**Background**

A grid operator inspects power lines and watches forests from the air. Battery multirotors have to land too often for long lines. The operator needs a six-rotor drone powered by a hydrogen fuel cell, which one person can bring to the site. We expect to build 60 a year.

**Goals**

- Hover for 2.5 h without payload, and carry a payload of 5 kg.
- The fuel cell system delivers 2.0 kW continuously to a 50 V supply.
- If the fuel cell stops, at least 2 minutes of powered flight remain for landing with full payload.
- One person makes the aircraft ready and packs it again by hand, without tools.
- One pull by hand makes the drives dead and stops the fuel cell's hydrogen, with no software in between.

**Constraints**

- Mass: 20 kg fuelled, and 25 kg at take-off with payload, which is the limit of the operator's permit.
- With rotors turning, it stays within a circle of 2.7 m.
- Packed, with propellers fitted, it goes into a trailer space of 2.0 x 1.8 x 0.75 m.
- Existing payload carriers need four M4 threads at 310 x 90 mm about the centre of mass, 50 V at 5 A and a CAN connection. A payload 200 mm high must fit underneath on level ground.
- The operator's filling point gives hydrogen at 35 MPa.
- Use is outdoors from -20 to 50 °C, in drizzle too.
- It withstands level landings at three times its weight.
- Aim for a build cost below 25,000 euros each, with no more than 10,000 euros of tooling in total.

# The design

**What 25 kg in the air asks for**

1. **Loads.** Hover needs 25 x 9.81 / 6 = 41 N per rotor. I size for twice that, 82 N. A landing at three times the weight puts 184 N on each of four legs.

2. **Six 28-inch propellers, 830 mm from the centre.** Their discs cover 2.38 m². Ideal hover power at 25 kg is 245^1.5 / √(2 x 1.225 x 2.38) = 1.59 kW, so about 2.5 kW at an assumed 63 % efficiency, and 1.8 kW at 20 kg. The discs pass 119 mm apart and span 2.37 m. With the same gap, 32-inch propellers would still fit the 2.7 m circle, but the packed aircraft would be about 1.85 m wide.

3. **One 12 L cylinder at 35 MPa.** It holds 0.29 kg: 0.29 x 33.3 kWh/kg x 0.53 (cells) x 0.92 (converter and fans) = 4.7 kWh. The 2.5 h at 20 kg need 4.5 kWh.

**Cylinder above, fuel cell below**

4. **The cylinder lies on top.** Upright on the deck it would reach 440 + 532 = 972 mm. Slung below with its 12 mm gap, it would leave 400 - 12 - 196 = 192 mm for the payload, and the carrier would block its exchange. On top it gives 650 mm overall, and a leak rises clear.

5. **Two 2 mm plates of carbon laminate, 36 mm apart.** Milled blocks hold the arms between them. At the outer screws an arm's moment is 82 N x 0.581 m = 48 N m. Over 38 mm between the plates' middles that is 1.25 kN of push and pull, or 1,250 / (2 x 4 x 2) = 78 MPa behind two M4 screws. Aluminium sheet would cost less and hold pressed-in nuts and standoffs by itself, but it weighs 0.6 kg more, and the permit decides against it. In the laminate they are bonded; the lid's nuts, which hang under the plate, are pressed in with the epoxy, so that they stay put while it cures.

**Arms that fold and still stay straight**

6. **The arms swing sideways, 365 mm from the centre.** Folded down, a rotor 465 mm from the fold would hit the ground, as the arms lie 420 mm up. Sideways, with the propellers set square to the arms, the aircraft packs into about 1.80 x 1.62 m.

7. **Carbon tube 30 x 28 mm.** At the root block's dowel hole the moment is 82 x 0.581 = 48 N m. The hole leaves about 8,900 mm⁴, so the stress is 48,000 x 15.5 / 8,900 = 84 MPa.

8. **Hinge on one side, latch lever on the other.** Both pins stand 26 mm beside the tube's axis. The 7075 lever is its own spring and pulls an estimated 900 N past dead centre. An eccentric catch pin sets that pull, and a 4 mm safety pin keeps the lever shut. The same pin locks the folded arm. Hinge and latch together clamp the butt faces. Hover gives 19 N m, full thrust 38. On the round sleeves alone the clamp force would be used up at about 2 x 900 N x 0.0175 m = 31 N m, and a fold that opens in flight can cost an arm. A stiffer lever would be hard to shut by hand. So a rib on top carries the butt faces up to 30 mm above the tube's axis, and the clamp force lasts to 2 x 900 N x 0.030 m = 54 N m, 1.4 times full thrust. The lower edge may still part before full thrust, so the fold is to be tested under load.

**Rotors without gears**

9. **Direct-drive outrunners, 110 rpm/V.** Loaded hover takes 2.5 kW / 6 = 420 W each. At an assumed 85 % and 2,500 rpm that is 1.4 N m, against 1.6 rated. Twice the thrust needs 2.7 N m at 3,540 rpm, against 2.8 N m and 3,600 rpm. Two 6801 bearings carry the 12 mm shaft. The lower one passes the thrust into a shoulder; the upper one floats on a wave washer. The motor controller sits in the mount, on an aluminium cover that cools it.

**A stack that suits a 50 V supply**

10. **80 cells of 107 cm².** They give 52.8 V at 41 A, or 2.17 kW before losses. Forty cells of twice the area would give 26 V at 82 A, with heavier leads and a larger voltage step.

11. **Soft seals under a sprung clamp.** Eight M4 rods on disc springs give 8.8 kN. Gaskets and seals of 30 Shore A EPDM take an estimated 3.1 kN, which leaves 5,700 / 6,400 mm² = 0.9 MPa on the ribs. One stack end floats 2 mm each way.

12. **Air through the cathodes.** Two 92 mm fans draw 0.115 m³/s down through folded fins, with no radiator or pump. At 60 A the heat is 60 x 80 x (1.25 - 0.60) = 3.1 kW, which warms the air by 22 K.

13. **Battery and loop key.** Two 22.2 V, 4 Ah packs in series carry peaks and the emergency landing. The key opens their link. Its pilot contacts drop the stack's contactor and shut the inlet valve.

**Landing gear**

14. **Braced legs.** The 20 mm legs splay by 21°. Unbraced, 184 N at 148 mm gives 27 N m at the top. Braces 113 mm above the floor cut this to 7.4 N m at the collar, or 27 MPa. They carry 184 x 148 / 287 = 95 N, and up to 110 N as the leg tops are clamped.

**Leads and hose**

15. Arm leads run inside the tubes, with slack for the fold. Battery leads are 8 AWG, stack leads 10 AWG, arm leads 12 AWG. A 6 mm hose brings hydrogen round the front in open air. At 60 A the cells use 33 NL/min; the regulator passes 40.

**Making 60 a year without moulds**

- Plates: milled from carbon laminate. Lid: laser-cut. Hood and tray: laser-cut and bent 5052, 1 mm.
- Root blocks, folds, levers, mounts, sockets and saddles: milled. The motor mounts' deep pockets have 4.2 mm corners, so an 8 mm cutter can run.
- Motor bases, bells, shafts, pins and brace ends: turned, then milled where needed. Fold pins are hardened and ground.
- 4,800 gaskets and 9,600 manifold seals: cut with cheap steel-rule dies.
- Separators and fins: 0.08 mm titanium foil, welded in pairs under argon, then given a conductive coat.
- Fan shroud: printed in PA12.
- Bought: carbon tubes, propellers, motor electrics, cylinder, valve, membranes, fans, converter, batteries and avionics.

**Assembly and service**

1. Lay up the cells on two guide rods, close them in a press and fit the tie rods. Add valves, shroud and fans, then hood and tray.
2. Build motors, mounts and folds into complete arms.
3. Fit leg sockets, spacers, board and avionics to the bottom plate. Lay in the arms and close the top plate.
4. Hang the fuel cell module on four silicone mounts, whose washers are wider than the plate's holes. Close the hatch.
5. Fit skids, legs and braces, then batteries and cylinder, and the propellers last.

Two straps, the gas hose and the pressure transducer's plug free the cylinder. The hatch to the distribution board lies under it, so the cylinder comes off first. Once the plugs and the hose at its front are off, the tray comes down after six screws, on looped leads.

**Check against the brief**

- 2.5 h: to be tested by a hover on one filling. At the estimated 20.4 kg, hover takes 1.8 x (20.4 / 20)^1.5 = 1.85 kW, and the hydrogen lasts 4.7 / 1.85 = 2.5 h, with hardly anything in hand. At 20 kg it would last 4.7 / 1.8 = 2.6 h.
- 20 and 25 kg: missed. The estimate is 19.5 kg plus 0.9 kg of wiring, so 20.4 kg, and 25.4 kg loaded. Aluminium plates would add 0.6 kg, and stainless foil in the stack 0.7 kg. The last 0.4 kg has to be found, with whatever the other changes add. The milled root blocks, motor mounts and leg sockets, 1.6 kg together, are the next place to save.
- 5 kg payload: missed within the permit, which leaves 4.6 kg. With 5 kg, hover takes about 2.6 kW, or 2.7 in the thinner air of a 50 °C day, and the payload's 50 V x 5 A adds 0.25 kW. The stack gives 2.7 kW, so at full draw the batteries drain; less mass, or a larger stack with a converter for more than its present 55 A, has to close the gap.
- 2.0 kW at 50 V: to be tested.
- 2 minutes' reserve: to be tested with cold and with worn packs. Full packs last 2.9 minutes (80 % of 178 Wh at 2.95 kW, with the payload's supply), but the drain above could use them up late in a flight with 5 kg. So the flight controller starts the landing at 80 % charge: the next 60 % last 107 Wh / 2.95 kW = 2.2 minutes. How soon the drain brings that landing on is to be tested too.
- Ready and packed by one person: no step needs a tool, and the catch pins are set so that each lever shuts with 40 to 50 N. Lifting 20.4 kg, 1.62 m wide, into the trailer is still to be tried; if it is too much for one, the trailer needs a ramp.
- One pull: missed while the rotors turn. The key hangs inside their ring, so the remote has to stop them before a hand goes in. A cord in a light plug-in tube between two rotors has to bring the pull outside the ring. How the key's socket, which hangs on its leads, is held against that pull, and how the cord is kept off the blades, has to be worked out. The hose stays at 50 kPa up to the inlet valve.
- 2.7 m circle: met, 2.37 m.
- Trailer space: met, 1.80 x 1.62 x 0.65 m, with the propellers set square to the arms. Loose ones would turn on the road, so the kit has six elastic straps. Before an arm is folded, a strap goes under its motor mount and closes round both blades with hook and loop. It is shortest when they stand square, and so pulls them there. A red tag shows a strap that is left on.
- Payload interface: threads, supply, CAN and height met; 228 mm clear under the whip antenna, between braces with 349 mm of room. The existing carriers must also reach 165 mm down past the fuel cell, whose housing ends 16.5 mm from the threads' axes. The operator's drawings have to show whether they do. A payload 200 mm high leaves at most 37 mm under the fan guards, so its effect on the cooling is to be tested.
- 35 MPa filling: met, as cylinder and valve are rated for 35 MPa. The 0.29 kg needs that pressure at 15 °C, so a warm filling can fall short of 2.5 h; we have to ask whether the filling point corrects for temperature.
- -20 to 50 °C: missed when hot. Cells run an estimated 33 K over the air at full load and are held to 70 °C, so full payload ends at 37 °C. For 50 °C a larger stack with more air has to hold the rise to 20 K, which costs power and mass: does the operator need that? Cold starts are to be tested.
- Drizzle: to be tested; a lid covers the distribution board. The flight controller, the satellite receiver and the radio lie partly under openings in the top plate, which need covers.
- Landing at three times the weight: to be tested.
- Cost: neither the 25,000 euros each nor the 10,000 of tooling is costed yet; both need quotes before release. Stock tubes, rule dies and the printed shroud serve it; carbon laminate and titanium foil add to it.

The model that follows has neither the cord with its tube, nor the propeller straps, nor the covers over the avionics, nor the last saving of mass, nor a larger stack and converter. The pull, the mass, the power at full draw, the covers, the quotes and the load test of the folds hold up its release; so does the cooling, unless the operator settles for 37 °C.

design.py (build123d, millimetres) builds the pieces and their assembly, and ends with product, the parts list, where each made piece names the folder of its shop programs. Its other words: bodies: what moves as one, the first standing still; joins: how the copies of a body hold; joints: a tree, each at 0 in the pose drawn; stops: copies that meet at the end of a range; cables: drawn only; order: each copy with the way it comes from, and how far; show: about six seconds of the product at work; yearly: how many are made in a year; spec: the ratings, loads, sizes and flows of such a product; drives: what moves each axis; tools: tool points with their payload; balances: it walks, flies, swims or balances. Part 1 of 4:

FILE: design.py
"""Hydrogen fuel cell hexacopter: six folding arms, a 12 L cylinder on top, a 2 kW air-cooled stack underneath."""

from math import acos, atan2, cos, degrees, hypot, pi, radians, sin, sqrt, tan

from build123d import *


UP = (Align.CENTER, Align.CENTER, Align.MIN)
DOWN = (Align.CENTER, Align.CENTER, Align.MAX)
SIDES = (1, -1)
PITCH = {3: 0.5, 4: 0.7, 5: 0.8}  # ISO metric coarse
CLEAR = {3: 3.4, 4: 4.5, 5: 5.5}  # ISO 273 clearance holes
CLINCH = {3: (6.3, 1.5, 4.2), 4: (7.9, 2, 5.4)}  # clinch nuts: body, height, hole
BOND = 0.2  # epoxy gap on a diameter
PRESS = 0.03  # interference in a reamed hole
SLIP = 0.05  # play of a slit clamp before it is drawn shut
LEAD_IN = 0.4
EDGE_BREAK = 0.3  # on the cut edges of sheet that hands and leads meet
GROMMET_T = 1  # wall and lips of rubber edging

# Layout
ARMS = 6
ARM_STEP = 360 // ARMS
ARM_Z = 420
FOLD_R = 365
ROTOR_R = 830
PROP_ANGLES = (2, 3, 44, -48, -18, 26)

PLATE_T = 2
PLATE_GAP = 36
BELLY_Z = ARM_Z - PLATE_GAP / 2 - PLATE_T
BAY_Z = BELLY_Z + PLATE_T
DECK_Z = ARM_Z + PLATE_GAP / 2 + PLATE_T
LOBE = (258, 44)
SCALLOP = (185, 62)
NOSE = (55, 236)
PLATE_CORNER = 20
WHEEL_R, WHEEL_D, WHEEL_HUB, WHEEL_SPOKE, WHEEL_SPOKES = 199, 80, 20, 4, 8
END_WHEEL_Y = 172
BAY_SLOT_R, BAY_SLOT = 170, (56, 12)
BAYS = (30, 150, 210, 330)
HATCH, HATCH_Y = (132, 140), -11  # the distribution board lifts out through it
LID, LID_T, LID_INSET = (146, 149), 1, 5  # keeps the rain off that board
KEY_HOLE_D, PLUG_HOLE_D = 14, 28  # over the isolators; the front two pass the batteries' plugs too
AIR_WINDOW, AIR_WINDOW_X = (56, 80), 98
LEAD_WINDOW, LEAD_WINDOW_YS = (84, 58), (-161, -176)  # in the bottom and the top plate
PAYLOAD_HOLES = (310, 90)  # four M4 nuts about the centre of mass, beside the housing's ends, for the carrier that comes with a payload

# Root blocks and spacers
BLOCK_RS, BLOCK_SCREW_Y = (150, 249), 20
BLOCK_W, BLOCK_T, BLOCK_WEB, BLOCK_WINDOW_D, BLOCK_WINDOW_XS = 50, 10, 2.5, 20, (-26, 0, 26)
BLOCK_DOWEL = (3, 6)  # sets the stub's roll and reach while the epoxy cures
SPACER_D, SPACER_STUD, SPACER_THREAD = 6, 8, 8

# Tubes: stock carbon tube, bought cut and drilled
ARM_D, LEG_D, BRACE_D, MAST_D, TUBE_WALL = 30, 20, 16, 8, 1
STUB_START = 140

# Folds: x along the arm from the butt faces
SLEEVE_D, SLEEVE_L, SLEEVE_WAIST_D, SLEEVE_COLLAR, SLEEVE_COLLAR_D = 35, 60, 33, 16, 37
SLEEVE_FLOOR, SLEEVE_WAY_D, SLEEVE_WAY_CHAMFER = 10, 26, 1.2
KNUCKLE_L, KNUCKLE_H, KNUCKLE_FILLET = 25, 22, 3.2
CROSS_SCREW_X, SPOT_D, SPOT_DEPTH = 52, 6.5, 0.4
HINGE_Y = -26
LUG_R, LUG_FLANK, LUG_NOSE, SHOULDER, HEEL = 7, 6.5, 4, 7.3, 14
RIB_FOOT, RIB_Y = 20, -19
TONGUE_H, TONGUE_FILLET, FORK_GAP, FORK_SLOT_X, FORK_SLOT_Y = 8, 2.2, 10.2, -14.5, -17
FORK_LAND_Y = -29  # the slot's floor ends here in a blunt land, short of the rib's taper
BUTT_RELIEF, BUTT_Y = 0.5, 2  # the faces butt short of the latch, which so draws the hinge tight too
BUTT_TOP, BUTT_W, BUTT_LAND = 30, 10, 5  # a rib carries the faces up, so that the clamp force outlasts full thrust
PIN_D, PIN_PLAY, PIN_HEAD_D, PIN_HEAD_H, PIN_GRIP, PIN_TAIL = 6, 0.03, 9, 1.5, 22.2, 1.5
CLIP_GROOVE_D, CLIP_GROOVE_W, CLIP_D, CLIP_T = 4, 0.75, 9, 0.7  # DIN 6799 size 4
BUSH_D, BUSH_L, BUSH_FLANGE_D, BUSH_FLANGE_T = 8, 3, 12, 1
LATCH_Y, LATCH_X, LATCH_FLANK, LATCH_LUG_H = 26, 12, 6, 13.8
LEVER_GAP, LEVER_WEB, LEVER_HEAD, LEVER_CHANNEL = 14, 4, 36, 33
LEVER_TAIL, LEVER_TAIL_Y, LEVER_TAIL_H, LEVER_TAIL_T, LEVER_KNEE = 105, 25, 14, 4, 48
LANYARD_X, LANYARD_BOSS_D, LANYARD_Y = 80, 7, LEVER_TAIL_Y + LEVER_TAIL_T / 2
HOOK_THROAT_X, HOOK_CORNER, HOOK_NOSE_Y, HOOK_FLARE, HOOK_FLARE_L = -1, 4.2, 18, 1.8, 3  # the throat begins clear of the heel's reliefs, where the back has its full width
HOOK_DRAW, HOOK_LEAN = 0.2, 3.5  # what the lever's back is sprung, and the angle at which the catch passes dead centre
CATCH_D, CATCH_THROW, CATCH_SLOT = 8, 0.4, 1.5  # the eccentric that sets the latch's draw
SAFETY_X, SAFETY_D, SAFETY_HOLE_D, LOCK_R = 20.5, 4, 4.3, 10  # the same pin locks the folded arm, beside the hinge
SAFETY_LUG_HOLE_D = 5  # in the tongue, with room for what the sprung lever shifts the pin
KNOB_COLLAR, KNOB_NECK, KNOB_FLANGE = (8, 2), (5, 9), (12, 12)  # diameters, and the heights that they reach
FOLD_RANGE, LEVER_RANGE = 90, 90

# Slit clamps of mounts, sockets, tees and mast feet
PINCH_W, PINCH_SLIT, PINCH_OUT, PINCH_SCREW_OUT = 14, 2, 9.5, 6.5
PINCH_FILLET = {ARM_D: 4.2, LEG_D: 6.2}

# Motor mounts: x along the arm from the rotor axis, z from the tube's axis
MOUNT_X, MOUNT_W, MOUNT_TOP, MOUNT_BOTTOM, MOUNT_CORNER = (-50, 53), 48, 12, -22.5, 3
MOUNT_WALL, MOUNT_FLOOR, MOUNT_BOSS_D = 2, 3.5, 9
MOUNT_COLLAR_X, MOUNT_TUBE_X, MOUNT_LUG_X, MOUNT_RELIEF_Z, MOUNT_SLIT_X = -85, -53, -66, -19.5, -56
MOUNT_PINCH_XS = (-80.5, -71.5)
MOUNT_CROSS_X = -70  # the screw that sets the rotor upright and keeps the mount on its tube
MOUNT_WAY_D, MOUNT_WAY_Z = 20, -2
MOUNT_PANEL, MOUNT_END_PANEL, MOUNT_PANEL_DEPTH, MOUNT_PANEL_Z = (26, 13), (38, 24), 0.5, -6
PHASE_SLOT, PHASE_X = (16, 7), -30
COVER_T, COVER_INSET = 1.5, 4.5
COVER_SCREWS = [(x, s * (MOUNT_W / 2 - COVER_INSET)) for x in (MOUNT_X[0] + COVER_INSET, MOUNT_X[1] - COVER_INSET) for s in SIDES]
ESC, ESC_X, ESC_SCREW_X = (62, 32, 14), 12.5, 24

# Motors: z from the mount's top; all inside the bell
MOTOR_D, MOTOR_H, MOTOR_PCD = 80, 26, 36
PILOT_D, PILOT_H, BASE_D, BASE_T, BASE_H = 26, 1.5, 64, 4, 18
BASE_SHOULDER_D, BASE_WINDOW = 50, (13, 6.5)
BEARING_BORE, BEARING_D, BEARING_W, BEARING_INNER_D, BEARING_OUTER_ID = 12, 21, 5, 14.9, 15.3  # 6801
BEARING_ZS, BEARING_SHOULDER_D, RING_SEAT_D = (0, BASE_H - BEARING_W), 19, 14.6
BONDED_SEAT_D, FLOATING_SEAT_D = BEARING_D + 0.02, BEARING_D + 0.01  # the lower bearing, in retaining compound, locates the rotor; the upper one slides on its wave washer
WAVE_WASHER, WAVE_WASHER_T, WAVE_WASHER_FREE, WAVE_WASHER_FITTED = (18, 20.6), 0.3, 1.2, 0.8
STATOR_D, STATOR_BORE, STATOR_Z, STATOR_H, SLOTS = 72, 46, 7, 10, 36
COIL, COIL_R = (8, 4, 14), 30.5
AIR_GAP, MAGNET_T, MAGNET_W, MAGNETS = 0.4, 2, 4.4, 42
YOKE_D, YOKE_Z, YOKE_TOP = STATOR_D + 2 * (AIR_GAP + MAGNET_T), 5.5, 19.5
BELL_Z, BELL_SPIGOT_Z, BELL_SPIGOT_BORE, BELL_RIM_Z, BELL_CROWN_Z, BELL_HUB_D = 20, 17.5, 73, 21.5, 24.5, 32
BELL_SPOKES, BELL_SPOKE_W, BELL_WINDOW_DS, BELL_WINDOW_CORNER = 8, 3.5, (38, 70), 2.2
SHAFT_Z, SHAFT_TOP_D, SHAFT_THREAD = 0.3, 10, 9
THRUST_WASHER = (5.3, 15, 1.2)  # ISO 7093 M5

# Propellers, 28 x 9.2 inch: radius, leading and trailing edge from the pitch axis, their heights, thickness
HUB_D, HUB_H, HUB_PCD = 42, 7.5, 23
BLADE = [(13, 14, 14, 4, 4, 6), (22, 15, 15, 4, 4, 6.2), (33, 16, 16, 4.5, 3, 6.4), (50, 18, 21, 6, -2, 6.4), (72, 22, 32, 7.5, -10, 6), (102, 24, 39, 8, -13, 5.5),
         (145, 25, 37, 6.5, -9.5, 5), (200, 25, 29, 4.5, -5.5, 4), (260, 23, 21, 3.2, -3.2, 3.2), (315, 18, 16, 2, -2, 2.4), (343, 13, 14, 1.5, -1.5, 1.9), (355.5, 1, 14, 0, -1.6, 1.2)]
CAP_D, CAP_T, CAP_CHAMFER, CAP_WINDOW_D = 34, 2.5, 1, 6

# Landing gear: z along the leg from the skid's axis, x outward
SKID_X, SKID_L, SKID_Z, LEG_Y, SPLAY = 284, 680, 15, 184, 21
LEG_RUN = (BELLY_Z - SKID_Z) / cos(radians(SPLAY))
LEG_TOP_X = SKID_X - (BELLY_Z - SKID_Z) * tan(radians(SPLAY))
LEG_START, LEG_L = 13, 374
BOSS_D = 25
SOCKET_L, SOCKET_FLANGE, SOCKET_FLANGE_T, SOCKET_SCREWS, SOCKET_THREAD, SOCKET_PINCH_ZS = 70, (42, 30), 12, (15, 10), 9, (-64, -52)
TEE_W, TEE_TOP, TEE_H, TEE_PINCH_Z = 28, 14, 46, 40
BRACE_Z = 120
BRACE_ALONG = (BRACE_Z - SKID_Z) / cos(radians(SPLAY))
COLLAR_H, COLLAR_EYE_X, COLLAR_EAR_T, COLLAR_CHAMFER, EYE_PLAY = 14, -20.5, 3, 3, 0.1
EYE_T, EYE_R, EYE_NECK, BRACE_END_D, BRACE_END_L, BRACE_END_FLOOR = 5, 6, 10, 19, 45, 15
BRACE_CROSS_Z, BRACE_SPOT_DEPTH = 21, 0.6
EYE_X = SKID_X - BRACE_ALONG * sin(radians(SPLAY)) + COLLAR_EYE_X * cos(radians(SPLAY))
BRACE_L = int(2 * (EYE_X - BRACE_END_FLOOR))
GRIP_L, GRIP_D, GRIP_ROOT_D, GRIP_RIBS = 104, 2 * SKID_Z, 26, 8
PLUG_D, PLUG_T, PLUG_L, PLUG_BORE = 24, 3, 12, 12
SPACER_AT = Vector(LEG_TOP_X + SOCKET_SCREWS[0], LEG_Y - SOCKET_SCREWS[1]).rotate(Axis.Z, -ARM_STEP)  # one spacer of each leg's lobe screws into the socket

# Cylinder and cradle
TANK_D, TANK_L, TANK_Z, TANK_NECK_Y = 196, 532, 550, -230
NECK_D, NECK_L, NECK_THREAD, FRONT_DOME, REAR_DOME, TANK_WALL = 30, 22, 18, 86, 80, 5.5  # M18 x 1.5
CRADLE_YS = (80, -102)
SADDLE, SADDLE_NOTCH_X, SADDLE_PIN, SADDLE_PIN_D, SADDLE_SCREW_X = (128, 30, 26), 49, (57, 17), 5, 20.5
SADDLE_WINDOWS = ((0, 28), (36, 18), (-36, 18))
PAD_T, PAD_ANGLE = 2, 56
STRAP_W, STRAP_T, BUCKLE, BUCKLE_ANGLE = 22, 1.5, (34, 26, 5), -36
VALVE_D, VALVE_L, VALVE_PORT_Y, VALVE_OUTLET_X = 34, 44, -22, -66
TRANSDUCER_D, TRANSDUCER_L, TRANSDUCER_DROP, TRANSDUCER_PLUG_L = 14, 48, 28, 22

# Batteries, plugs and ties
BATTERY, BATTERY_X, BATTERY_Y, BATTERY_TIE_DY = (42, 138, 43), 98, 30, 35
BATTERY_PAD_T = 2
FUSE, FUSE_AT, FUSE_SCREW_DX = (54, 20, 18), (-82, -160), 10
AMPS_SENSOR, AMPS_SENSOR_AT, AMPS_WINDOW_D, AMPS_WINDOW_DROP, AMPS_SCREW_DY = (16, 26, 22), (-64, -186), 9, 12, 9
COMB, COMB_Y, COMB_Z, COMB_XS = (38, 6), -118, 425, (-13.5, -4.5, 4.5, 13.5)
BATTERY_LEAD_D, STACK_LEAD_D, COMB_GRIP = 5.5, 4.5, 0.3  # 8 and 10 AWG
COMB_LEADS = (STACK_LEAD_D, BATTERY_LEAD_D, BATTERY_LEAD_D, STACK_LEAD_D)
TIE_W, TIE_T = 4.8, 1.2
PLUG, PLUG_WIRE_DX = (21, 11, 42), 5.5
SERVICE_PLUG, PAYLOAD_PLUG = (16, 8, 24), (14, 6, 22)
FRONT_PLUG_XS, FRONT_PLUG_Z, FRONT_SPACER_Y = (-35, 10), 408, -229

# Antennas and avionics
MAST_R, MAST_FOOT_T, MAST_FOOT_TOP, MAST_START, MAST_L = 295, 14, 39, 27, 83
COAX_WAY_D, COAX_Z = MAST_D - 2 * TUBE_WALL, 21.5
SEAT_D, SEAT_T, SEAT_BOSS_D, SEAT_BOSS_H, SEAT_PCD = 38, 2, 12, 10, 20
ANTENNA_D, ANTENNA_H = 26, 56
WHIP_AT, WHIP_L = (-174, -48), 172
AUTOPILOT, AUTOPILOT_Y, DAMPER_T = (44, 85, 14), 170, 4
MODULE, MODULE_R = (28, 52, 13), 158
RECEIVER, RECEIVER_ALONG = (14, 22, 46), 292
BOARD_T, STANDOFF_D, STANDOFF_H = 1.6, 4.2, 6
PDB_APOTHEM, PDB_HOLE_R, PDB_CORNER = 64, 63, 5
PDB_Z = BELLY_Z + STANDOFF_H
PDB_TERMINALS = {"battery +": (9, -37), "battery -": (-9, -37), "stack +": (23, -20), "stack -": (-23, -20)}
PDB_LUG_PITCH = 14  # each battery lead has a two-hole lug, on two terminals
XT60_PITCH, XT60_R, THROTTLE_AT, AUTOPILOT_SOCKET, PAYLOAD_SOCKET = 7.2, 54, (58, 15), (0, 52), (36, -12)

# Fuel cell stack: x along a cell, y across it, z along the stack
CELLS, CELL, ACTIVE = 80, (158, 86), (134, 80)
FOIL_T, ANODE_GAP, MEA_T, FIN_H = 0.08, 0.6, 0.3, 1.6
CELL_PITCH = FOIL_T + ANODE_GAP + MEA_T + FIN_H
CELLS_L = CELLS * CELL_PITCH + FOIL_T
FIN_PITCH, FIN_WALLS = 2, 68
MANIFOLD_X, MANIFOLD = 73.5, (68, 4)
MANIFOLD_Y, PORT_Y = (MANIFOLD[0] - ACTIVE[1]) / 2, 2.5 - ACTIVE[1] / 2  # manifolds and gas ports reach down to the anodes' floor, so that each purge takes the water out
# Gasket and seal are soft fuel cell sheet, EPDM of 30 Shore A within 0.05 of its thickness: a harder one keeps the clamp force off the cells' ribs
GASKET_FREE, SEAL_FREE, SEAL_W = 0.75, 2, CELL[0] - 2 * MANIFOLD_X
RIB_W, RIB_PITCH, RIBS, SHORT_RIB_L = 3.5, 6, 13, 128
GUIDE_D, GUIDE_L, GUIDE_TIP, GUIDE_PLAY, GUIDES = 4, 252, 0.6, 0.1, [(s * MANIFOLD_X, 36) for s in SIDES]
GUIDE_SPIGOT_D, GUIDE_SPIGOT_L = 2.95, 7  # for tube 4 x 0.5
COLLECTOR_T, COLLECTOR_TAB, INSULATOR_T, INSULATOR_FREE = 1, (17, 16), 1, 1.2
END_PLATE, WAFFLE, WAFFLE_COUNT, WAFFLE_RIB, WAFFLE_DEPTH = (162, 106, 12), (19, 17.5), (6, 4), 2.4, 9
END_POCKET, END_POCKET_X = (13, 54), 72
END_PLATE_X = CELLS_L / 2 + COLLECTOR_T + INSULATOR_T
ROD_XS, ROD_Y, ROD_L, HANGER_X = (-51, -17, 17, 51), 47, 262, 60
DISC_PACK = (4.2, 12, 6.5)  # as fitted, from 8 free: 1.1 kN a rod, which leaves 0.9 MPa under the cells' ribs
HANGERS = [(a * (END_PLATE_X + END_PLATE[2] / 2), b * HANGER_X) for a in SIDES for b in SIDES]
STACK_FLOAT = 2  # each way, for what the cells add up to
TERMINAL = (7 - CELL[0] / 2 - COLLECTOR_TAB[0], 30)
LUG_T, LUG_D, LUG_L = 1, 7, 20
SOLENOID_W, SOLENOID_L, SOLENOID_COLLAR, PUSH_IN_L, SPOUT_D, SPOUT_L = 15, 44, 2, 10, 6, 24
THERMISTOR = (1.6, 60, 1.2)

# Fuel cell module, from the housing's middle at the height of the stack's; all inside or under the housing
HOUSING_Y, HOUSING_L, HOUSING_W, SHEET_T, BEND_R, STACK_Y = -17, 277, 195, 1, 1.5, 12
ISOLATOR_D, ISOLATOR_NECK_D, ISOLATOR_H, ISOLATOR_TOP = 16, 10, 10, 5
ISOLATOR_SLEEVE, ISOLATOR_WASHER = (4.3, 6, SHEET_T + ISOLATOR_H + PLATE_T + ISOLATOR_TOP), (4.3, 12, 1)  # ISO 7093 M4
HOOD_TOP = END_PLATE[1] / 2 + SHEET_T
STACK_Z = BELLY_Z - ISOLATOR_H - HOOD_TOP
FAN, FAN_H, FAN_X, FAN_HOLES, FAN_BORE, FAN_HUB_D, FAN_TOP = 92, 38, 48, 82.5, 88, 38, -59  # 92 mm fan, holes 82.5 square
FAN_WINDOW = (2 * FAN_X + FAN + 4, FAN + 4)
FAN_GAP, FAN_SEAL_T, FAN_SEAL_W, FAN_LEAD_GAP = 3.4, 5, 8, 28
FLOOR_Z = FAN_TOP - FAN_GAP
HOOD_FLANGE, HOOD_FLANGE_L, HOOD_SKIRT_Z, HOOD_SCREW_XS, HOOD_SCREW_Z = 15, 260, FLOOR_Z + 1.5, (-124, 0, 124), HOOD_TOP - 9.5
GRILLE_SLOT, GRILLE_PITCH, GRILLE_COUNT, GRILLE_ROWS = (65, 5), 7, 29, 69
GUARD_RS, GUARD_WIRE = (11, 19, 27, 35, 43), 1.6
VENT, VENT_Y, VENT_COUNT = (22, 4.5), -76, 24
SHROUD_W, SHROUD_WALL, SHROUD_EAR_T, INSERT_L = 144, 2, 3, 6
BULKHEAD_D, BULKHEAD_X, BULKHEAD_Z = 12, 126, 18
OUTLET, OUTLET_POLE_DZ = (28, 14), 7
OUTLET_X, OUTLET_Z, OUTLET_SCREW_DZ, OUTLET_OUT = -126, 5, 20, 18
DATA_X, DATA_Z, DATA_D = -88, 30, 8
CONVERTER, CONVERTER_Z, CONVERTER_SCREWS, CONVERTER_FINS = (176, 44, 24), -34, (164, 32), 18
CONTROLLER, CONTROLLER_Z, CONTROLLER_HOLES = (150, 42), 15, (141, 33)
CONTROLLER_SOCKETS = {"supply": (59, 13), "converter": (-12, -15), "inlet": (56, -15), "fan 1": (14, 14), "thermistor": (-26, -15), "fan 2": (-14, 14), "hydrogen": (-38, -15), "purge": (36, -15), "data": (-55, 14)}
CONTROLLER_SCREWS = [(a * CONTROLLER_HOLES[0] / 2, b * CONTROLLER_HOLES[1] / 2) for a in (-1, 0, 1) for b in SIDES]
SNIFFER, SNIFFER_AT = (30, 16, 12), (100, -81)
FAN_SCREWS = [(s * FAN_X + a * FAN_HOLES / 2, b * FAN_HOLES / 2) for s in SIDES for a in SIDES for b in SIDES]


def corners(width, depth, x=0, y=0):
    return [(x + a * width / 2, y + b * depth / 2) for a in SIDES for b in SIDES]


def polar(radius, angle):
    return radius * cos(radians(angle)), radius * sin(radians(angle))


def turned(point, angle):
    return tuple(Vector(*point).rotate(Axis.Z, angle))[:2]


def blind(d, depth):
    """A hole from the current places, against their z."""
    Cylinder(d / 2, depth, align=DOWN, mode=Mode.SUBTRACT)


def tapped(d, depth):
    """A blind thread, and three pitches of tap drill under it."""
    blind(d, depth)
    blind(d - PITCH[d], depth + 3 * PITCH[d])


def lead_in(d, size=LEAD_IN):
    """The chamfer at the mouth of a bore."""
    Cone(d / 2, d / 2 + size, size, align=DOWN, mode=Mode.SUBTRACT)


def half_section(points):
    """The section of a round piece, from radii and heights."""
    with BuildSketch(Plane.XZ) as section:
        with BuildLine():
            Polyline(*points, close=True)
        make_face()
    return section.sketch


def on_circle(sketch, d):
    """The corners where something meets the circle d about the origin."""
    return [v for v in sketch.vertices() if abs(hypot(v.X, v.Y) - d / 2) < 1e-3 and abs(v.Y) > 1e-3]


def pinch_section(bore, outside, toward):
    """A sleeve with the lug of a slit clamp, which points at that angle."""
    with BuildSketch() as section:
        Circle(outside / 2)
        Rectangle(bore / 2 + PINCH_OUT, PINCH_W, align=(Align.MIN, Align.CENTER))
        fillet(on_circle(section, outside), PINCH_FILLET[bore])
    return section.sketch.rotate(Axis.Z, toward)


def pinch_screw_hole():
    """From the middle of the slit: clearance toward +z, thread toward -z."""
    Cylinder(CLEAR[3] / 2, PINCH_W / 2, align=UP, mode=Mode.SUBTRACT)
    blind(3, PINCH_W / 2)


# ---------------------------------------------------------------- centre frame

BLOCK_SPAN = BLOCK_RS[1] - BLOCK_RS[0]
BLOCK_SCREWS = [turned((r, s * BLOCK_SCREW_Y), ARM_STEP * k) for k in range(ARMS) for r in BLOCK_RS for s in SIDES]
LOBE_SPACERS = [turned((SPACER_AT.X, s * SPACER_AT.Y), ARM_STEP * k) for k in range(ARMS) for s in SIDES]
SOCKET_SPACERS = corners(2 * (LEG_TOP_X + SOCKET_SCREWS[0]), 2 * (LEG_Y - SOCKET_SCREWS[1]))
NUTTED_SPACERS = [p for p in LOBE_SPACERS if all(hypot(p[0] - x, p[1] - y) > 1 for x, y in SOCKET_SPACERS)] + [(x, FRONT_SPACER_Y) for x in FRONT_PLUG_XS]
SPACERS = SOCKET_SPACERS + NUTTED_SPACERS
LEG_SCREWS = [(a * (LEG_TOP_X + dx * SOCKET_SCREWS[0]), b * (LEG_Y + dy * SOCKET_SCREWS[1])) for a in SIDES for b in SIDES for dx, dy in ((1, 1), (-1, 1), (-1, -1))]
ISOLATORS = [(x, HOUSING_Y + STACK_Y + y) for x, y in HANGERS]
KEY_HOLES, PLUG_HOLES = ISOLATORS[0::2], ISOLATORS[1::2]
FUSE_SCREWS = [(FUSE_AT[0] + s * FUSE_SCREW_DX, FUSE_AT[1]) for s in SIDES]
AMPS_SCREWS = [(AMPS_SENSOR_AT[0], AMPS_SENSOR_AT[1] + s * AMPS_SCREW_DY) for s in SIDES]
LID_SCREWS = corners(LID[0] - 2 * LID_INSET, LID[1] - 2 * LID_INSET)
SADDLE_SCREWS = [(s * SADDLE_SCREW_X, y) for y in CRADLE_YS for s in SIDES]
BATTERY_TIES = [(a * BATTERY_X, BATTERY_Y + b * BATTERY_TIE_DY) for a in SIDES for b in SIDES]
PDB_HOLES = [polar(PDB_HOLE_R, ARM_STEP * (k + 0.5)) for k in range(ARMS)]


def plate_outline():
    quarter = [LOBE, SCALLOP, turned((SCALLOP[0], -SCALLOP[1]), ARM_STEP), turned((LOBE[0], -LOBE[1]), ARM_STEP), turned(LOBE, ARM_STEP), NOSE]
    half = quarter + [(-x, y) for x, y in reversed(quarter)]
    with BuildSketch() as outline:
        Polygon(*half, *[(-x, -y) for x, y in half], align=None)
        fillet(outline.vertices(), PLATE_CORNER)
    return outline.sketch


def wheel_windows(outside, inside, spoke, count, corner):
    """The windows between the spokes of a wheel."""
    with BuildSketch() as windows:
        Circle(outside / 2)
        Circle(inside / 2, mode=Mode.SUBTRACT)
        with PolarLocations(outside / 4, count):
            Rectangle(outside / 2 + 1, spoke, mode=Mode.SUBTRACT)
        fillet(windows.vertices(), corner)
    return windows.sketch


def hanger_holes(d):
    """Round at the stack's purge end, and slotted at its inlet end, which floats."""
    with BuildSketch() as holes:
        with Locations(*HANGERS[:2]):
            SlotCenterToCenter(2 * STACK_FLOAT, d)
        with Locations(*HANGERS[2:]):
            Circle(d / 2)
    return holes.sketch


def make_top_plate():
    wheel = wheel_windows(WHEEL_D, WHEEL_HUB, WHEEL_SPOKE, WHEEL_SPOKES, 1.5)
    with BuildPart() as plate:
        with BuildSketch():
            add(plate_outline())
            with PolarLocations(WHEEL_R, ARMS):
                add(wheel, mode=Mode.SUBTRACT)
            with Locations((0, END_WHEEL_Y)):
                add(wheel, mode=Mode.SUBTRACT)
            with Locations((0, LEAD_WINDOW_YS[1])):
                RectangleRounded(*LEAD_WINDOW, 12, mode=Mode.SUBTRACT)
            with Locations(*[Location(polar(BAY_SLOT_R, a), a + 90) for a in BAYS]):
                SlotOverall(*BAY_SLOT, mode=Mode.SUBTRACT)
            with Locations((0, HATCH_Y)):
                RectangleRounded(*HATCH, 16, mode=Mode.SUBTRACT)
                with Locations(*LID_SCREWS):
                    Circle(CLINCH[3][2] / 2, mode=Mode.SUBTRACT)
            with Locations(*KEY_HOLES):
                Circle(KEY_HOLE_D / 2, mode=Mode.SUBTRACT)
            with Locations(*PLUG_HOLES):
                Circle(PLUG_HOLE_D / 2, mode=Mode.SUBTRACT)
            with Locations(*[(x + s * (BATTERY[0] / 2 + 1.25), y) for x, y in BATTERY_TIES for s in SIDES]):
                SlotOverall(TIE_W + 4, 2.5, rotation=90, mode=Mode.SUBTRACT)
            with Locations(*SPACERS):
                Circle(CLEAR[3] / 2, mode=Mode.SUBTRACT)
            with Locations(*BLOCK_SCREWS, *SADDLE_SCREWS):
                Circle(CLEAR[4] / 2, mode=Mode.SUBTRACT)
        extrude(amount=PLATE_T)
    return plate.part


def make_hatch_lid():
    with BuildPart() as lid:
        with BuildSketch():
            RectangleRounded(*LID, LID_INSET)
            with Locations(*LID_SCREWS):
                Circle(CLEAR[3] / 2, mode=Mode.SUBTRACT)
        extrude(amount=LID_T)
    return lid.part


def make_bottom_plate():
    wheel = wheel_windows(WHEEL_D, WHEEL_HUB, WHEEL_SPOKE, WHEEL_SPOKES, 1.5)
    with BuildPart() as plate:
        with BuildSketch():
            add(plate_outline())
            with PolarLocations(WHEEL_R, 2):
                add(wheel, mode=Mode.SUBTRACT)
            with Locations((0, HOUSING_Y + STACK_Y)):
                add(hanger_holes(ISOLATOR_NECK_D), mode=Mode.SUBTRACT)
                with GridLocations(2 * AIR_WINDOW_X, 0, 2, 1):
                    RectangleRounded(*AIR_WINDOW, 10, mode=Mode.SUBTRACT)
            with Locations((0, LEAD_WINDOW_YS[0])):
                RectangleRounded(*LEAD_WINDOW, 12, mode=Mode.SUBTRACT)
            with Locations(*SPACERS, *LEG_SCREWS, *FUSE_SCREWS, *AMPS_SCREWS):
                Circle(CLEAR[3] / 2, mode=Mode.SUBTRACT)
            with Locations(*BLOCK_SCREWS):
                Circle(CLEAR[4] / 2, mode=Mode.SUBTRACT)
            with Locations(*corners(*PAYLOAD_HOLES)):
                Circle(CLINCH[4][2] / 2, mode=Mode.SUBTRACT)
            with Locations(*PDB_HOLES):
                Circle(STANDOFF_D / 2, mode=Mode.SUBTRACT)
            with Locations(WHIP_AT):
                Circle(CLEAR[5] / 2 + 0.5, mode=Mode.SUBTRACT)  # SMA bulkhead
        extrude(amount=PLATE_T)
    return plate.part


def make_root_block():
    """Bonded and dowelled on the stub. Its webs turn the arm's moment into push and pull in the two plates."""
    with BuildPart() as block:
        with BuildSketch():
            RectangleRounded(BLOCK_SPAN + BLOCK_T, BLOCK_W, 2)
            RectangleRounded(BLOCK_SPAN - BLOCK_T, BLOCK_W - 2 * BLOCK_WEB, 6.2, mode=Mode.SUBTRACT)
            with GridLocations(BLOCK_SPAN, 2 * BLOCK_SCREW_Y, 2, 2):
                Circle(CLEAR[4] / 2, mode=Mode.SUBTRACT)
        extrude(amount=PLATE_GAP / 2, both=True)
        with Locations(Plane.YZ.offset((BLOCK_SPAN + BLOCK_T) / 2)):
            blind(ARM_D + BOND, BLOCK_SPAN + BLOCK_T)
            lead_in(ARM_D + BOND)
        with Locations(*[Plane((x, 0, 0), z_dir=(0, 1, 0)) for x in BLOCK_WINDOW_XS]):
            Hole(BLOCK_WINDOW_D / 2)
        with Locations((BLOCK_SPAN / 2, 0, PLATE_GAP / 2)):
            blind(BLOCK_DOWEL[0] - PRESS, PLATE_GAP / 2)
    return block.part


def make_spacer():
    with BuildPart() as spacer:
        Cylinder(SPACER_D / 2, PLATE_GAP, align=UP)
        Cylinder(1.5, SPACER_STUD, align=DOWN)
        with Locations((0, 0, PLATE_GAP)):
            blind(3, SPACER_THREAD)
    return spacer.part


# ---------------------------------------------------------------- tubes

STUB_L = FOLD_R - SLEEVE_FLOOR - STUB_START
ARM_L = ROTOR_R + MOUNT_TUBE_X - FOLD_R - SLEEVE_FLOOR
CROSS_HOLE_X, CROSS_HOLE_D, PEG_HOLE_D = CROSS_SCREW_X - SLEEVE_FLOOR, 3.2, 3.1
SKID_TUBE_L = SKID_L - 2 * PLUG_T
SKID_HOLE_XS = [SKID_TUBE_L / 2 + s * LEG_Y for s in SIDES]


def make_tube(d, length, pegs=(), bolts=()):
    """Along x from 0. Its holes come from +z: a peg's through one wall, a bolt's through both."""
    with BuildPart() as tube:
        with BuildSketch(Plane.YZ):
            Circle(d / 2)
            Circle(d / 2 - TUBE_WALL, mode=Mode.SUBTRACT)
        extrude(amount=length)
        for places, hole, depth in ((pegs, PEG_HOLE_D, d / 2), (bolts, CROSS_HOLE_D, d)):
            for x in places:
                with Locations((x, 0, d / 2)):
                    blind(hole, depth)
    return tube.part


def make_stub_tube():
    return make_tube(ARM_D, STUB_L, pegs=[BLOCK_RS[1] - STUB_START, STUB_L - CROSS_HOLE_X])


def make_arm_tube():
    return make_tube(ARM_D, ARM_L, pegs=[CROSS_HOLE_X, ARM_L - MOUNT_TUBE_X + MOUNT_CROSS_X])


def make_leg_tube():
    return make_tube(LEG_D, LEG_L)


def make_skid_tube():
    return make_tube(LEG_D, SKID_TUBE_L, bolts=SKID_HOLE_XS)


def make_brace_tube():
    return make_tube(BRACE_D, BRACE_L, bolts=[BRACE_L / 2 + s * (EYE_X - BRACE_CROSS_Z) for s in SIDES])


def make_mast():
    return make_tube(MAST_D, MAST_L)


# ---------------------------------------------------------------- folds

def knuckle_section(hinge_h, hinge_fillet, reach=SHOULDER):
    """The sleeve with the hinge's rib on one side, the latch's on the other and the butt faces' on top."""
    with BuildSketch() as section:
        Circle(SLEEVE_D / 2)
        Rectangle(reach - HINGE_Y, hinge_h, align=(Align.MAX, Align.CENTER))
        Rectangle(LATCH_Y + LATCH_FLANK, LATCH_LUG_H, align=(Align.MIN, Align.CENTER))
        Rectangle(BUTT_W, BUTT_TOP, align=(Align.CENTER, Align.MIN))
        fillet([v for v in on_circle(section, SLEEVE_D) if v.X < -BUTT_W], hinge_fillet)
        fillet([v for v in on_circle(section, SLEEVE_D) if v.X > -BUTT_W], KNUCKLE_FILLET)
    return Plane.YZ * section.sketch


def lug_plan(way, reach):
    """The hinge lug that stands over the butt face, toward way."""
    with BuildSketch() as plan:
        with Locations((0, HINGE_Y - reach)):
            Rectangle(LUG_R + 1, reach + LUG_FLANK, align=(Align.MIN, Align.MIN))
        fillet(plan.vertices().group_by(Axis.X)[-1].sort_by(Axis.Y)[0], LUG_R)
        fillet(plan.vertices().group_by(Axis.X)[-1].sort_by(Axis.Y)[-1], LUG_NOSE)
    return (Pos(-1, 0) * plan.sketch).rotate(Axis((0, HINGE_Y, 0), (0, 1, 0)), 0 if way > 0 else 180)


def cross_screw_hole(x, d):
    """In the top of a sleeve d across, for the screw whose tip stands in the tube's wall."""
    with Locations((x, 0, d / 2)):
        blind(SPOT_D, SPOT_DEPTH)
        blind(3, d / 2)


def sleeve_features(way, reach):
    """What both halves of a fold share: socket, waist, cable way, cross screw and the tapers of the hinge's rib and of the butt faces' rib."""
    end = Plane((way * SLEEVE_L, 0, 0), z_dir=(way, 0, 0))
    with Locations(end):
        Cylinder(SLEEVE_D / 2, SLEEVE_L - KNUCKLE_L, align=DOWN)
        Cylinder(SLEEVE_COLLAR_D / 2, SLEEVE_COLLAR, align=DOWN)
        blind(ARM_D + BOND, SLEEVE_L - SLEEVE_FLOOR)
        blind(SLEEVE_WAY_D, SLEEVE_L)
        lead_in(ARM_D + BOND)
    with Locations(Plane((0, 0, 0), z_dir=(-way, 0, 0))):
        lead_in(SLEEVE_WAY_D, SLEEVE_WAY_CHAMFER)
    with BuildSketch(end.offset(-SLEEVE_COLLAR)) as waist:
        Circle(SLEEVE_D / 2 + 1)
        Circle(SLEEVE_WAIST_D / 2, mode=Mode.SUBTRACT)
    extrude(waist.sketch, amount=-SLEEVE_COLLAR, mode=Mode.SUBTRACT)
    with BuildSketch() as taper:
        with BuildLine():
            crest, end_x = (way * HEEL, HINGE_Y - reach), way * KNUCKLE_L
            FilletPolyline(crest, (way * RIB_FOOT, RIB_Y), (end_x, RIB_Y), radius=KNUCKLE_FILLET + 1)
            Polyline((end_x, RIB_Y), (end_x, crest[1]), crest)
        make_face()
    extrude(taper.sketch, amount=KNUCKLE_H, both=True, mode=Mode.SUBTRACT)
    with BuildSketch(Plane.XZ) as slope:
        with BuildLine():
            Polyline((way * BUTT_LAND, BUTT_TOP), (end_x, SLEEVE_D / 2 + KNUCKLE_FILLET), (end_x, BUTT_TOP), close=True)
        make_face()
    extrude(slope.sketch, amount=BUTT_W, both=True, mode=Mode.SUBTRACT)
    cross_screw_hole(way * CROSS_SCREW_X, SLEEVE_COLLAR_D)


def make_fold_fork():
    """The fixed half, bonded on the stub."""
    with BuildPart() as fork:
        extrude(knuckle_section(KNUCKLE_H, KNUCKLE_FILLET), amount=KNUCKLE_L, dir=(-1, 0, 0))
        extrude(lug_plan(1, SHOULDER), amount=KNUCKLE_H / 2, both=True)
        with BuildSketch(Plane.YZ.offset(FORK_SLOT_X)):
            with Locations((FORK_SLOT_Y, 0)):
                RectangleRounded(24, FORK_GAP, KNUCKLE_FILLET, align=(Align.MAX, Align.CENTER))
        extrude(amount=SHOULDER - FORK_SLOT_X, mode=Mode.SUBTRACT)
        with Locations((0, FORK_LAND_Y)):
            Box(RIB_FOOT, SHOULDER, FORK_GAP, align=(Align.MAX, Align.MAX, Align.CENTER), mode=Mode.SUBTRACT)
        sleeve_features(-1, SHOULDER)
        with Locations((0, HINGE_Y), (-LATCH_X, LATCH_Y)):
            Hole(PIN_D / 2)
        with Locations((-LOCK_R, HINGE_Y)):
            Hole(SAFETY_HOLE_D / 2)
    return fork.part


def make_fold_tongue():
    """The moving half, bonded on the arm tube. Folded, its heel lands on the fork's flank, and the safety pin drops through the fork and its lug."""
    with BuildPart() as tongue:
        extrude(knuckle_section(TONGUE_H, TONGUE_FILLET, HEEL), amount=SHOULDER, dir=(1, 0, 0))
        extrude(Pos(SHOULDER, 0, 0) * knuckle_section(KNUCKLE_H, KNUCKLE_FILLET, HEEL), amount=KNUCKLE_L - SHOULDER, dir=(1, 0, 0))
        extrude(lug_plan(-1, HEEL), amount=TONGUE_H / 2, both=True)
        sleeve_features(1, HEEL)
        with Locations((0, BUTT_Y)):
            Box(2 * BUTT_RELIEF, SLEEVE_D, 2 * BUTT_TOP, align=(Align.CENTER, Align.MIN, Align.CENTER), mode=Mode.SUBTRACT)
        with Locations((0, HINGE_Y)):
            Hole(BUSH_D / 2)
        with Locations((LATCH_X, LATCH_Y)):
            Hole(CATCH_D / 2)
        with Locations(Plane((0, LATCH_Y, 0), z_dir=(-1, 0, 0))):
            blind(4, LATCH_X)
        with Locations((SAFETY_X, LATCH_Y)):
            Hole(SAFETY_LUG_HOLE_D / 2)
        with Locations((0, HINGE_Y - LOCK_R)):
            Hole(SAFETY_HOLE_D / 2)
    return tongue.part


def on_hook(y, flare=0):
    """A point of the hook's flat face."""
    return LATCH_X + (PIN_D / 2 - HOOK_DRAW) / cos(radians(HOOK_LEAN)) + (y - LATCH_Y + CATCH_THROW) * tan(radians(HOOK_LEAN)) + flare, y


def make_latch_lever():
    """Its two hooks ride up on the catch pin and past dead centre. Its back is their spring, drawn free: shut, it pulls with about 900 N."""
    inner, flank = LATCH_Y - LATCH_FLANK, LATCH_Y + LATCH_FLANK
    back, heel = flank + LEVER_WEB, LATCH_FLANK - LATCH_X
    with BuildPart() as lever:
        with BuildSketch() as plan:
            with BuildLine():
                FilletPolyline((-LATCH_X, inner), (0, inner), (LATCH_X, HOOK_NOSE_Y), (LEVER_HEAD, HOOK_NOSE_Y), (LEVER_HEAD + 4, LEVER_TAIL_Y), (LEVER_TAIL, LEVER_TAIL_Y), radius=KNUCKLE_FILLET + 1)
                FilletPolyline((LEVER_TAIL, LEVER_TAIL_Y + LEVER_TAIL_T), (LEVER_KNEE, LEVER_TAIL_Y + LEVER_TAIL_T), (LEVER_HEAD - 2, back), (heel, back), (-LATCH_X, flank), radius=KNUCKLE_FILLET + 1)
                ThreePointArc((-LATCH_X, flank), (-LATCH_X - LATCH_FLANK, LATCH_Y), (-LATCH_X, inner))
                ThreePointArc((LEVER_TAIL, LEVER_TAIL_Y), (LEVER_TAIL + LEVER_TAIL_T / 2, LANYARD_Y), (LEVER_TAIL, LEVER_TAIL_Y + LEVER_TAIL_T))
            make_face()
            with Locations((LANYARD_X, LANYARD_Y)):
                Circle(LANYARD_BOSS_D / 2)
            fillet([v for v in plan.vertices() if abs(v.X - LANYARD_X) < LANYARD_BOSS_D and abs(v.Y - LANYARD_Y) > 1], KNUCKLE_FILLET + 1)
            with BuildLine():
                mouth, flare = (HOOK_THROAT_X, HOOK_NOSE_Y), on_hook(HOOK_NOSE_Y + HOOK_FLARE_L)
                FilletPolyline(mouth, (HOOK_THROAT_X, flank), on_hook(flank), flare, radius=HOOK_CORNER)
                Polyline(flare, on_hook(HOOK_NOSE_Y, HOOK_FLARE), mouth)
            make_face(mode=Mode.SUBTRACT)
        extrude(amount=KNUCKLE_H / 2, both=True)
        with BuildSketch(Plane.XZ.offset(-flank)):
            with Locations((LEVER_CHANNEL, 0)):
                RectangleRounded(2 * LEVER_CHANNEL, LEVER_GAP, KNUCKLE_FILLET, align=(Align.MAX, Align.CENTER))
        extrude(amount=flank, mode=Mode.SUBTRACT)
        with BuildSketch(Plane.XZ):
            with Locations((heel, 0)):
                Rectangle(LEVER_CHANNEL, LEVER_GAP, align=(Align.MAX, Align.CENTER))  # the web's heel is the stop when the lever is open
                with GridLocations(0, LEVER_GAP - 2 * TONGUE_FILLET, 1, 2):
                    Circle(TONGUE_FILLET)
            for s in SIDES:
                with BuildLine():
                    Polyline((LEVER_HEAD, s * KNUCKLE_H / 2), (LEVER_KNEE + 10, s * LEVER_TAIL_H / 2), (LEVER_TAIL + 5, s * LEVER_TAIL_H / 2), (LEVER_TAIL + 5, s * KNUCKLE_H / 2), close=True)
                make_face()
        extrude(amount=back + 1, both=True, mode=Mode.SUBTRACT)
        with Locations((-LATCH_X, LATCH_Y)):
            Hole(PIN_D / 2)
        with Locations((SAFETY_X, LATCH_Y)):
            Hole(SAFETY_HOLE_D / 2)
        with Locations((LANYARD_X, LANYARD_Y, LEVER_TAIL_H / 2)):
            tapped(3, 7)
    return lever.part


PIN_R, PIN_L = (PIN_D - PIN_PLAY) / 2, PIN_GRIP + CLIP_GROOVE_W + PIN_TAIL


def make_fold_pin():
    with BuildPart() as pin:
        Cylinder(PIN_HEAD_D / 2, PIN_HEAD_H, align=UP)
        Cylinder(PIN_R, PIN_L, align=DOWN)
        chamfer([pin.edges().filter_by(GeomType.CIRCLE).sort_by(Axis.Z)[k] for k in (0, -1)], LEAD_IN)
        with BuildSketch(Plane.XY.offset(-PIN_GRIP)):
            Circle(PIN_D)
            Circle(CLIP_GROOVE_D / 2, mode=Mode.SUBTRACT)
        extrude(amount=-CLIP_GROOVE_W, mode=Mode.SUBTRACT)
    return pin.part


CATCH_R = (CATCH_D - PIN_PLAY) / 2


def make_catch_pin():
    """Turned by its slot until the lever shuts with 40 to 50 N, then locked by the set screw in the butt face."""
    with BuildPart() as pin:
        Cylinder(CATCH_R, LATCH_LUG_H)
        with Locations((0, -CATCH_THROW)):
            Cylinder(PIN_D / 2, KNUCKLE_H)
        with Locations((0, -CATCH_THROW, KNUCKLE_H / 2)):
            Box(CATCH_D, CATCH_SLOT, CATCH_SLOT, align=DOWN, mode=Mode.SUBTRACT)
    return pin.part


def make_hinge_bush():
    """Bonded, not pressed: the lug stays free of stress, and the compound parts the bronze from it."""
    with BuildPart() as bush:
        Cylinder(BUSH_FLANGE_D / 2, BUSH_FLANGE_T, align=UP)
        Cylinder((BUSH_D - PIN_PLAY) / 2, BUSH_L, align=DOWN)
        Hole(PIN_D / 2 + 0.01)
    return bush.part


def make_safety_pin():
    with BuildPart() as pin:
        for d, height in (KNOB_COLLAR, KNOB_NECK):
            Cylinder(d / 2, height, align=UP)
        with Locations((0, 0, KNOB_NECK[1])):
            Cylinder(KNOB_FLANGE[0] / 2, KNOB_FLANGE[1] - KNOB_NECK[1], align=UP)
        Cylinder(SAFETY_D / 2, KNUCKLE_H + 3, align=DOWN)  # its sprung ball, under the lower cheek, is left off
        chamfer([pin.edges().filter_by(GeomType.CIRCLE).sort_by(Axis.Z)[k] for k in (0, -1)], 0.6)
    return pin.part


# ---------------------------------------------------------------- motor mounts

MOUNT_L, MOUNT_MID = MOUNT_X[1] - MOUNT_X[0], sum(MOUNT_X) / 2
MOUNT_PINCH_Z = -ARM_D / 2 - PINCH_SCREW_OUT
MOTOR_SCREWS = [polar(MOTOR_PCD / 2, 45 + 90 * k) for k in range(4)]


def make_motor_mount():
    """A box for the motor controller, with a slit collar for the arm tube."""
    with BuildPart() as mount:
        with BuildSketch(Plane.XY.offset(MOUNT_BOTTOM)) as plan:
            with Locations((MOUNT_MID, 0)):
                Rectangle(MOUNT_L, MOUNT_W)
            fillet(plan.vertices(), MOUNT_CORNER)
        extrude(amount=MOUNT_TOP - MOUNT_BOTTOM)
        extrude(Plane.YZ.offset(MOUNT_COLLAR_X) * pinch_section(ARM_D, SLEEVE_D, -90), amount=MOUNT_X[0] - MOUNT_COLLAR_X)
        with BuildSketch(Plane.XZ):
            with Locations((MOUNT_LUG_X, MOUNT_RELIEF_Z)):
                Rectangle(MOUNT_X[0] - MOUNT_LUG_X, 10, align=(Align.MIN, Align.MAX))
        extrude(amount=PINCH_W, both=True, mode=Mode.SUBTRACT)
        with BuildSketch(Plane.XY.offset(MOUNT_BOTTOM)) as room:
            with Locations((MOUNT_MID, 0)):
                Rectangle(MOUNT_L - 2 * MOUNT_WALL, MOUNT_W - 2 * MOUNT_WALL)
            with Locations(*corners(MOUNT_L, MOUNT_W, MOUNT_MID)):
                RectangleRounded(2 * MOUNT_BOSS_D, 2 * MOUNT_BOSS_D, 2, mode=Mode.SUBTRACT)
            fillet([v for v in room.vertices() if abs(v.Y) > MOUNT_W / 2 - MOUNT_WALL - 0.1 or abs(v.X - MOUNT_MID) > MOUNT_L / 2 - MOUNT_WALL - 0.1], 4.2)
        extrude(amount=MOUNT_TOP - MOUNT_FLOOR - MOUNT_BOTTOM, mode=Mode.SUBTRACT)
        with Locations(Plane((MOUNT_COLLAR_X, 0, 0), z_dir=(-1, 0, 0))):
            blind(ARM_D + SLIP, MOUNT_TUBE_X - MOUNT_COLLAR_X)
            lead_in(ARM_D + SLIP)
        with Locations(Plane((MOUNT_TUBE_X, 0, MOUNT_WAY_Z), z_dir=(-1, 0, 0))):
            blind(MOUNT_WAY_D, 2 * MOUNT_FLOOR)
        with BuildSketch(Plane.XY.offset(-ARM_D / 2 + 1)):
            with Locations((MOUNT_SLIT_X, 0)):
                SlotOverall(40, PINCH_SLIT, align=(Align.MAX, Align.CENTER))
        extrude(amount=-PINCH_OUT - 1, mode=Mode.SUBTRACT)
        with Locations(*[Plane((x, 0, MOUNT_PINCH_Z), z_dir=(0, 1, 0)) for x in MOUNT_PINCH_XS]):
            pinch_screw_hole()
        cross_screw_hole(MOUNT_CROSS_X, SLEEVE_D)
        with Locations((0, 0, MOUNT_TOP)):
            blind(PILOT_D + SLIP, MOUNT_FLOOR)
            lead_in(PILOT_D + SLIP)
            with Locations(*MOTOR_SCREWS):
                blind(CLEAR[4], MOUNT_FLOOR)
        with BuildSketch(Plane.XY.offset(MOUNT_TOP)):
            with Locations((PHASE_X, 0)):
                SlotOverall(*PHASE_SLOT, rotation=90)
        extrude(amount=-MOUNT_FLOOR, mode=Mode.SUBTRACT)
        with Locations(*[Plane((x, y, MOUNT_BOTTOM), z_dir=(0, 0, -1)) for x, y in COVER_SCREWS]):
            tapped(3, 6)
        with BuildSketch(*[Plane((0, s * MOUNT_W / 2, MOUNT_PANEL_Z), x_dir=(1, 0, 0), z_dir=(0, s, 0)) for s in SIDES]):
            RectangleRounded(*MOUNT_PANEL, TONGUE_FILLET)
        extrude(amount=-MOUNT_PANEL_DEPTH, mode=Mode.SUBTRACT)
        with BuildSketch(Plane.YZ.offset(MOUNT_X[1])):
            with Locations((0, MOUNT_PANEL_Z)):
                RectangleRounded(*MOUNT_END_PANEL, TONGUE_FILLET)
        extrude(amount=-MOUNT_PANEL_DEPTH, mode=Mode.SUBTRACT)
    return mount.part


def make_mount_cover():
    """It closes the box and cools the motor controller."""
    with BuildPart() as cover:
        with BuildSketch():
            with Locations((MOUNT_MID, 0)):
                RectangleRounded(MOUNT_L, MOUNT_W, MOUNT_CORNER)
            with Locations(*COVER_SCREWS, *[(ESC_X + s * ESC_SCREW_X, 0) for s in SIDES]):
                Circle(CLEAR[3] / 2, mode=Mode.SUBTRACT)
            with Locations((MOUNT_X[0] + 12, 0)):
                Circle(1.5, mode=Mode.SUBTRACT)  # drain
        extrude(amount=COVER_T)
    return cover.part

def make_motor_controller():
    with BuildPart() as esc:
        Box(*ESC, align=UP)
        fillet(esc.edges().filter_by(Axis.Z), 3)
        chamfer(esc.edges().group_by(Axis.Z)[-1], 1)
        with Locations(*[Plane((s * ESC_SCREW_X, 0, 0), z_dir=(0, 0, -1)) for s in SIDES]):
            blind(3, 6)
    return esc.part


# ---------------------------------------------------------------- motors and propellers

BASE_OUTSIDE = [((STATOR_BORE - SLIP) / 2 - LEAD_IN, BASE_H), ((STATOR_BORE - SLIP) / 2, BASE_H - LEAD_IN), ((STATOR_BORE - SLIP) / 2, STATOR_Z),
                (BASE_SHOULDER_D / 2, STATOR_Z), (BASE_SHOULDER_D / 2, BASE_T), (BASE_D / 2 - 1, BASE_T), (BASE_D / 2, BASE_T - 1), (BASE_D / 2, 0)]
BASE_PILOT = [(PILOT_D / 2, 0), (PILOT_D / 2, -PILOT_H)]
BASE_LOWER_SEAT = [(BONDED_SEAT_D / 2 + LEAD_IN, -PILOT_H), (BONDED_SEAT_D / 2, LEAD_IN - PILOT_H), (BONDED_SEAT_D / 2, BEARING_W), (BEARING_SHOULDER_D / 2, BEARING_W)]
WAVE_WASHER_Z = BEARING_ZS[1] - WAVE_WASHER_FITTED
BASE_UPPER_SEAT = [(BEARING_SHOULDER_D / 2, WAVE_WASHER_Z), (FLOATING_SEAT_D / 2, WAVE_WASHER_Z), (FLOATING_SEAT_D / 2, BASE_H - LEAD_IN), (FLOATING_SEAT_D / 2 + LEAD_IN, BASE_H)]
BASE_SECTION = BASE_OUTSIDE + BASE_PILOT + BASE_LOWER_SEAT + BASE_UPPER_SEAT


def make_motor_base():
    with BuildPart() as base:
        revolve(half_section(BASE_SECTION), Axis.Z)
        with Locations(*MOTOR_SCREWS):
            Hole(2)
        with BuildSketch():
            with PolarLocations(MOTOR_PCD / 2, 4):
                SlotOverall(*BASE_WINDOW, rotation=90)  # cooling air
            with Locations((-BASE_SHOULDER_D / 2 - 1, 0)):
                RectangleRounded(BASE_D / 2, PHASE_SLOT[0] - 2 * GROMMET_T, TONGUE_FILLET, align=(Align.MAX, Align.CENTER))  # phase leads
        extrude(amount=BASE_H, mode=Mode.SUBTRACT)
    return base.part


BELL_BORE = SHAFT_TOP_D - PRESS
BELL_CROWN = [(BELL_HUB_D / 2 - LEAD_IN, MOTOR_H), (BELL_HUB_D / 2, MOTOR_H - LEAD_IN), (BELL_HUB_D / 2, BELL_CROWN_Z), (MOTOR_D / 2 - 1, BELL_RIM_Z), (MOTOR_D / 2, BELL_RIM_Z - 1), (MOTOR_D / 2, YOKE_TOP)]
BELL_SPIGOT = [((YOKE_D - SLIP) / 2, YOKE_TOP), ((YOKE_D - SLIP) / 2, BELL_SPIGOT_Z + LEAD_IN), ((YOKE_D - SLIP) / 2 - LEAD_IN, BELL_SPIGOT_Z)]
BELL_INSIDE = [(BELL_SPIGOT_BORE / 2, BELL_SPIGOT_Z), (BELL_SPIGOT_BORE / 2, BELL_Z), (BELL_BORE / 2 + LEAD_IN, BELL_Z), (BELL_BORE / 2, BELL_Z + LEAD_IN), (BELL_BORE / 2, MOTOR_H)]
BELL_SECTION = BELL_CROWN + BELL_SPIGOT + BELL_INSIDE
PROP_SCREWS = [polar(HUB_PCD / 2, 45 + 90 * k) for k in range(4)]


def make_motor_bell():
    with BuildPart() as bell:
        revolve(half_section(BELL_SECTION), Axis.Z)
        extrude(wheel_windows(BELL_WINDOW_DS[1], BELL_WINDOW_DS[0], BELL_SPOKE_W, BELL_SPOKES, BELL_WINDOW_CORNER), amount=MOTOR_H, both=True, mode=Mode.SUBTRACT)
        with Locations(*[(x, y, MOTOR_H) for x, y in PROP_SCREWS]):
            blind(3, MOTOR_H - BELL_Z)
    return bell.part


SHAFT_TOP = MOTOR_H + HUB_H - 0.3
SHAFT_JOURNAL = [(BEARING_BORE / 2 - LEAD_IN, SHAFT_Z), (BEARING_BORE / 2, SHAFT_Z + LEAD_IN), (BEARING_BORE / 2, BASE_H), (RING_SEAT_D / 2, BASE_H), (RING_SEAT_D / 2, BELL_Z)]
SHAFT_SPIGOT = [(SHAFT_TOP_D / 2, BELL_Z), (SHAFT_TOP_D / 2, SHAFT_TOP - LEAD_IN), (SHAFT_TOP_D / 2 - LEAD_IN, SHAFT_TOP)]


def make_motor_shaft():
    """Pressed into the bell. One screw draws the propeller's cap on, the other clamps the inner rings and takes the thrust."""
    with BuildPart() as shaft:
        revolve(half_section([(0, SHAFT_Z), *SHAFT_JOURNAL, *SHAFT_SPIGOT, (0, SHAFT_TOP)]), Axis.Z)
        Hole((5 - PITCH[5]) / 2)
        with Locations((0, 0, SHAFT_TOP), Plane((0, 0, SHAFT_Z), z_dir=(0, 0, -1))):
            blind(5, SHAFT_THREAD + 1)
    return shaft.part


def make_ring(bore, outside, height):
    with BuildPart() as ring:
        Cylinder(outside / 2, height, align=UP)
        Hole(bore / 2)
    return ring.part


RING_SPACER = (BEARING_BORE + 0.2, RING_SEAT_D, BEARING_ZS[1] - BEARING_W)


def make_bearing_spacer():
    return make_ring(*RING_SPACER)


def make_wave_washer():
    """Drawn free: it presses on the upper bearing's outer ring with about 13 N."""
    rise = WAVE_WASHER_FREE - WAVE_WASHER_T
    rims = [Edge.make_spline([Vector(*polar(d / 2, a), rise * sin(radians(1.5 * a)) ** 2) for a in range(0, 360, 15)], periodic=True) for d in WAVE_WASHER]
    with BuildPart() as washer:
        extrude(Face.make_surface_from_curves(*rims), amount=WAVE_WASHER_T, dir=(0, 0, 1))
    return washer.part


def make_stator():
    with BuildPart() as stator:
        with BuildSketch(Plane.XY.offset(STATOR_Z)):
            Circle(STATOR_D / 2)
            with PolarLocations(STATOR_D / 2, SLOTS, 180 / SLOTS):
                Rectangle(STATOR_D - BASE_SHOULDER_D - 2, 1.6, mode=Mode.SUBTRACT)
            Circle(STATOR_BORE / 2, mode=Mode.SUBTRACT)
        extrude(amount=STATOR_H)
        with Locations((0, 0, STATOR_Z + STATOR_H / 2)):
            with PolarLocations(COIL_R, SLOTS):
                Box(*COIL)
    return stator.part


def make_magnet_ring():
    with BuildPart() as ring:
        with BuildSketch(Plane.XY.offset(YOKE_Z)):
            Circle(MOTOR_D / 2)
            Circle(YOKE_D / 2, mode=Mode.SUBTRACT)
        extrude(amount=YOKE_TOP - YOKE_Z)
        with Locations((0, 0, STATOR_Z)):
            with PolarLocations(YOKE_D / 2 - MAGNET_T / 2 + 0.1, MAGNETS):
                Box(MAGNET_T + 0.2, MAGNET_W, STATOR_H, align=UP)
    return ring.part
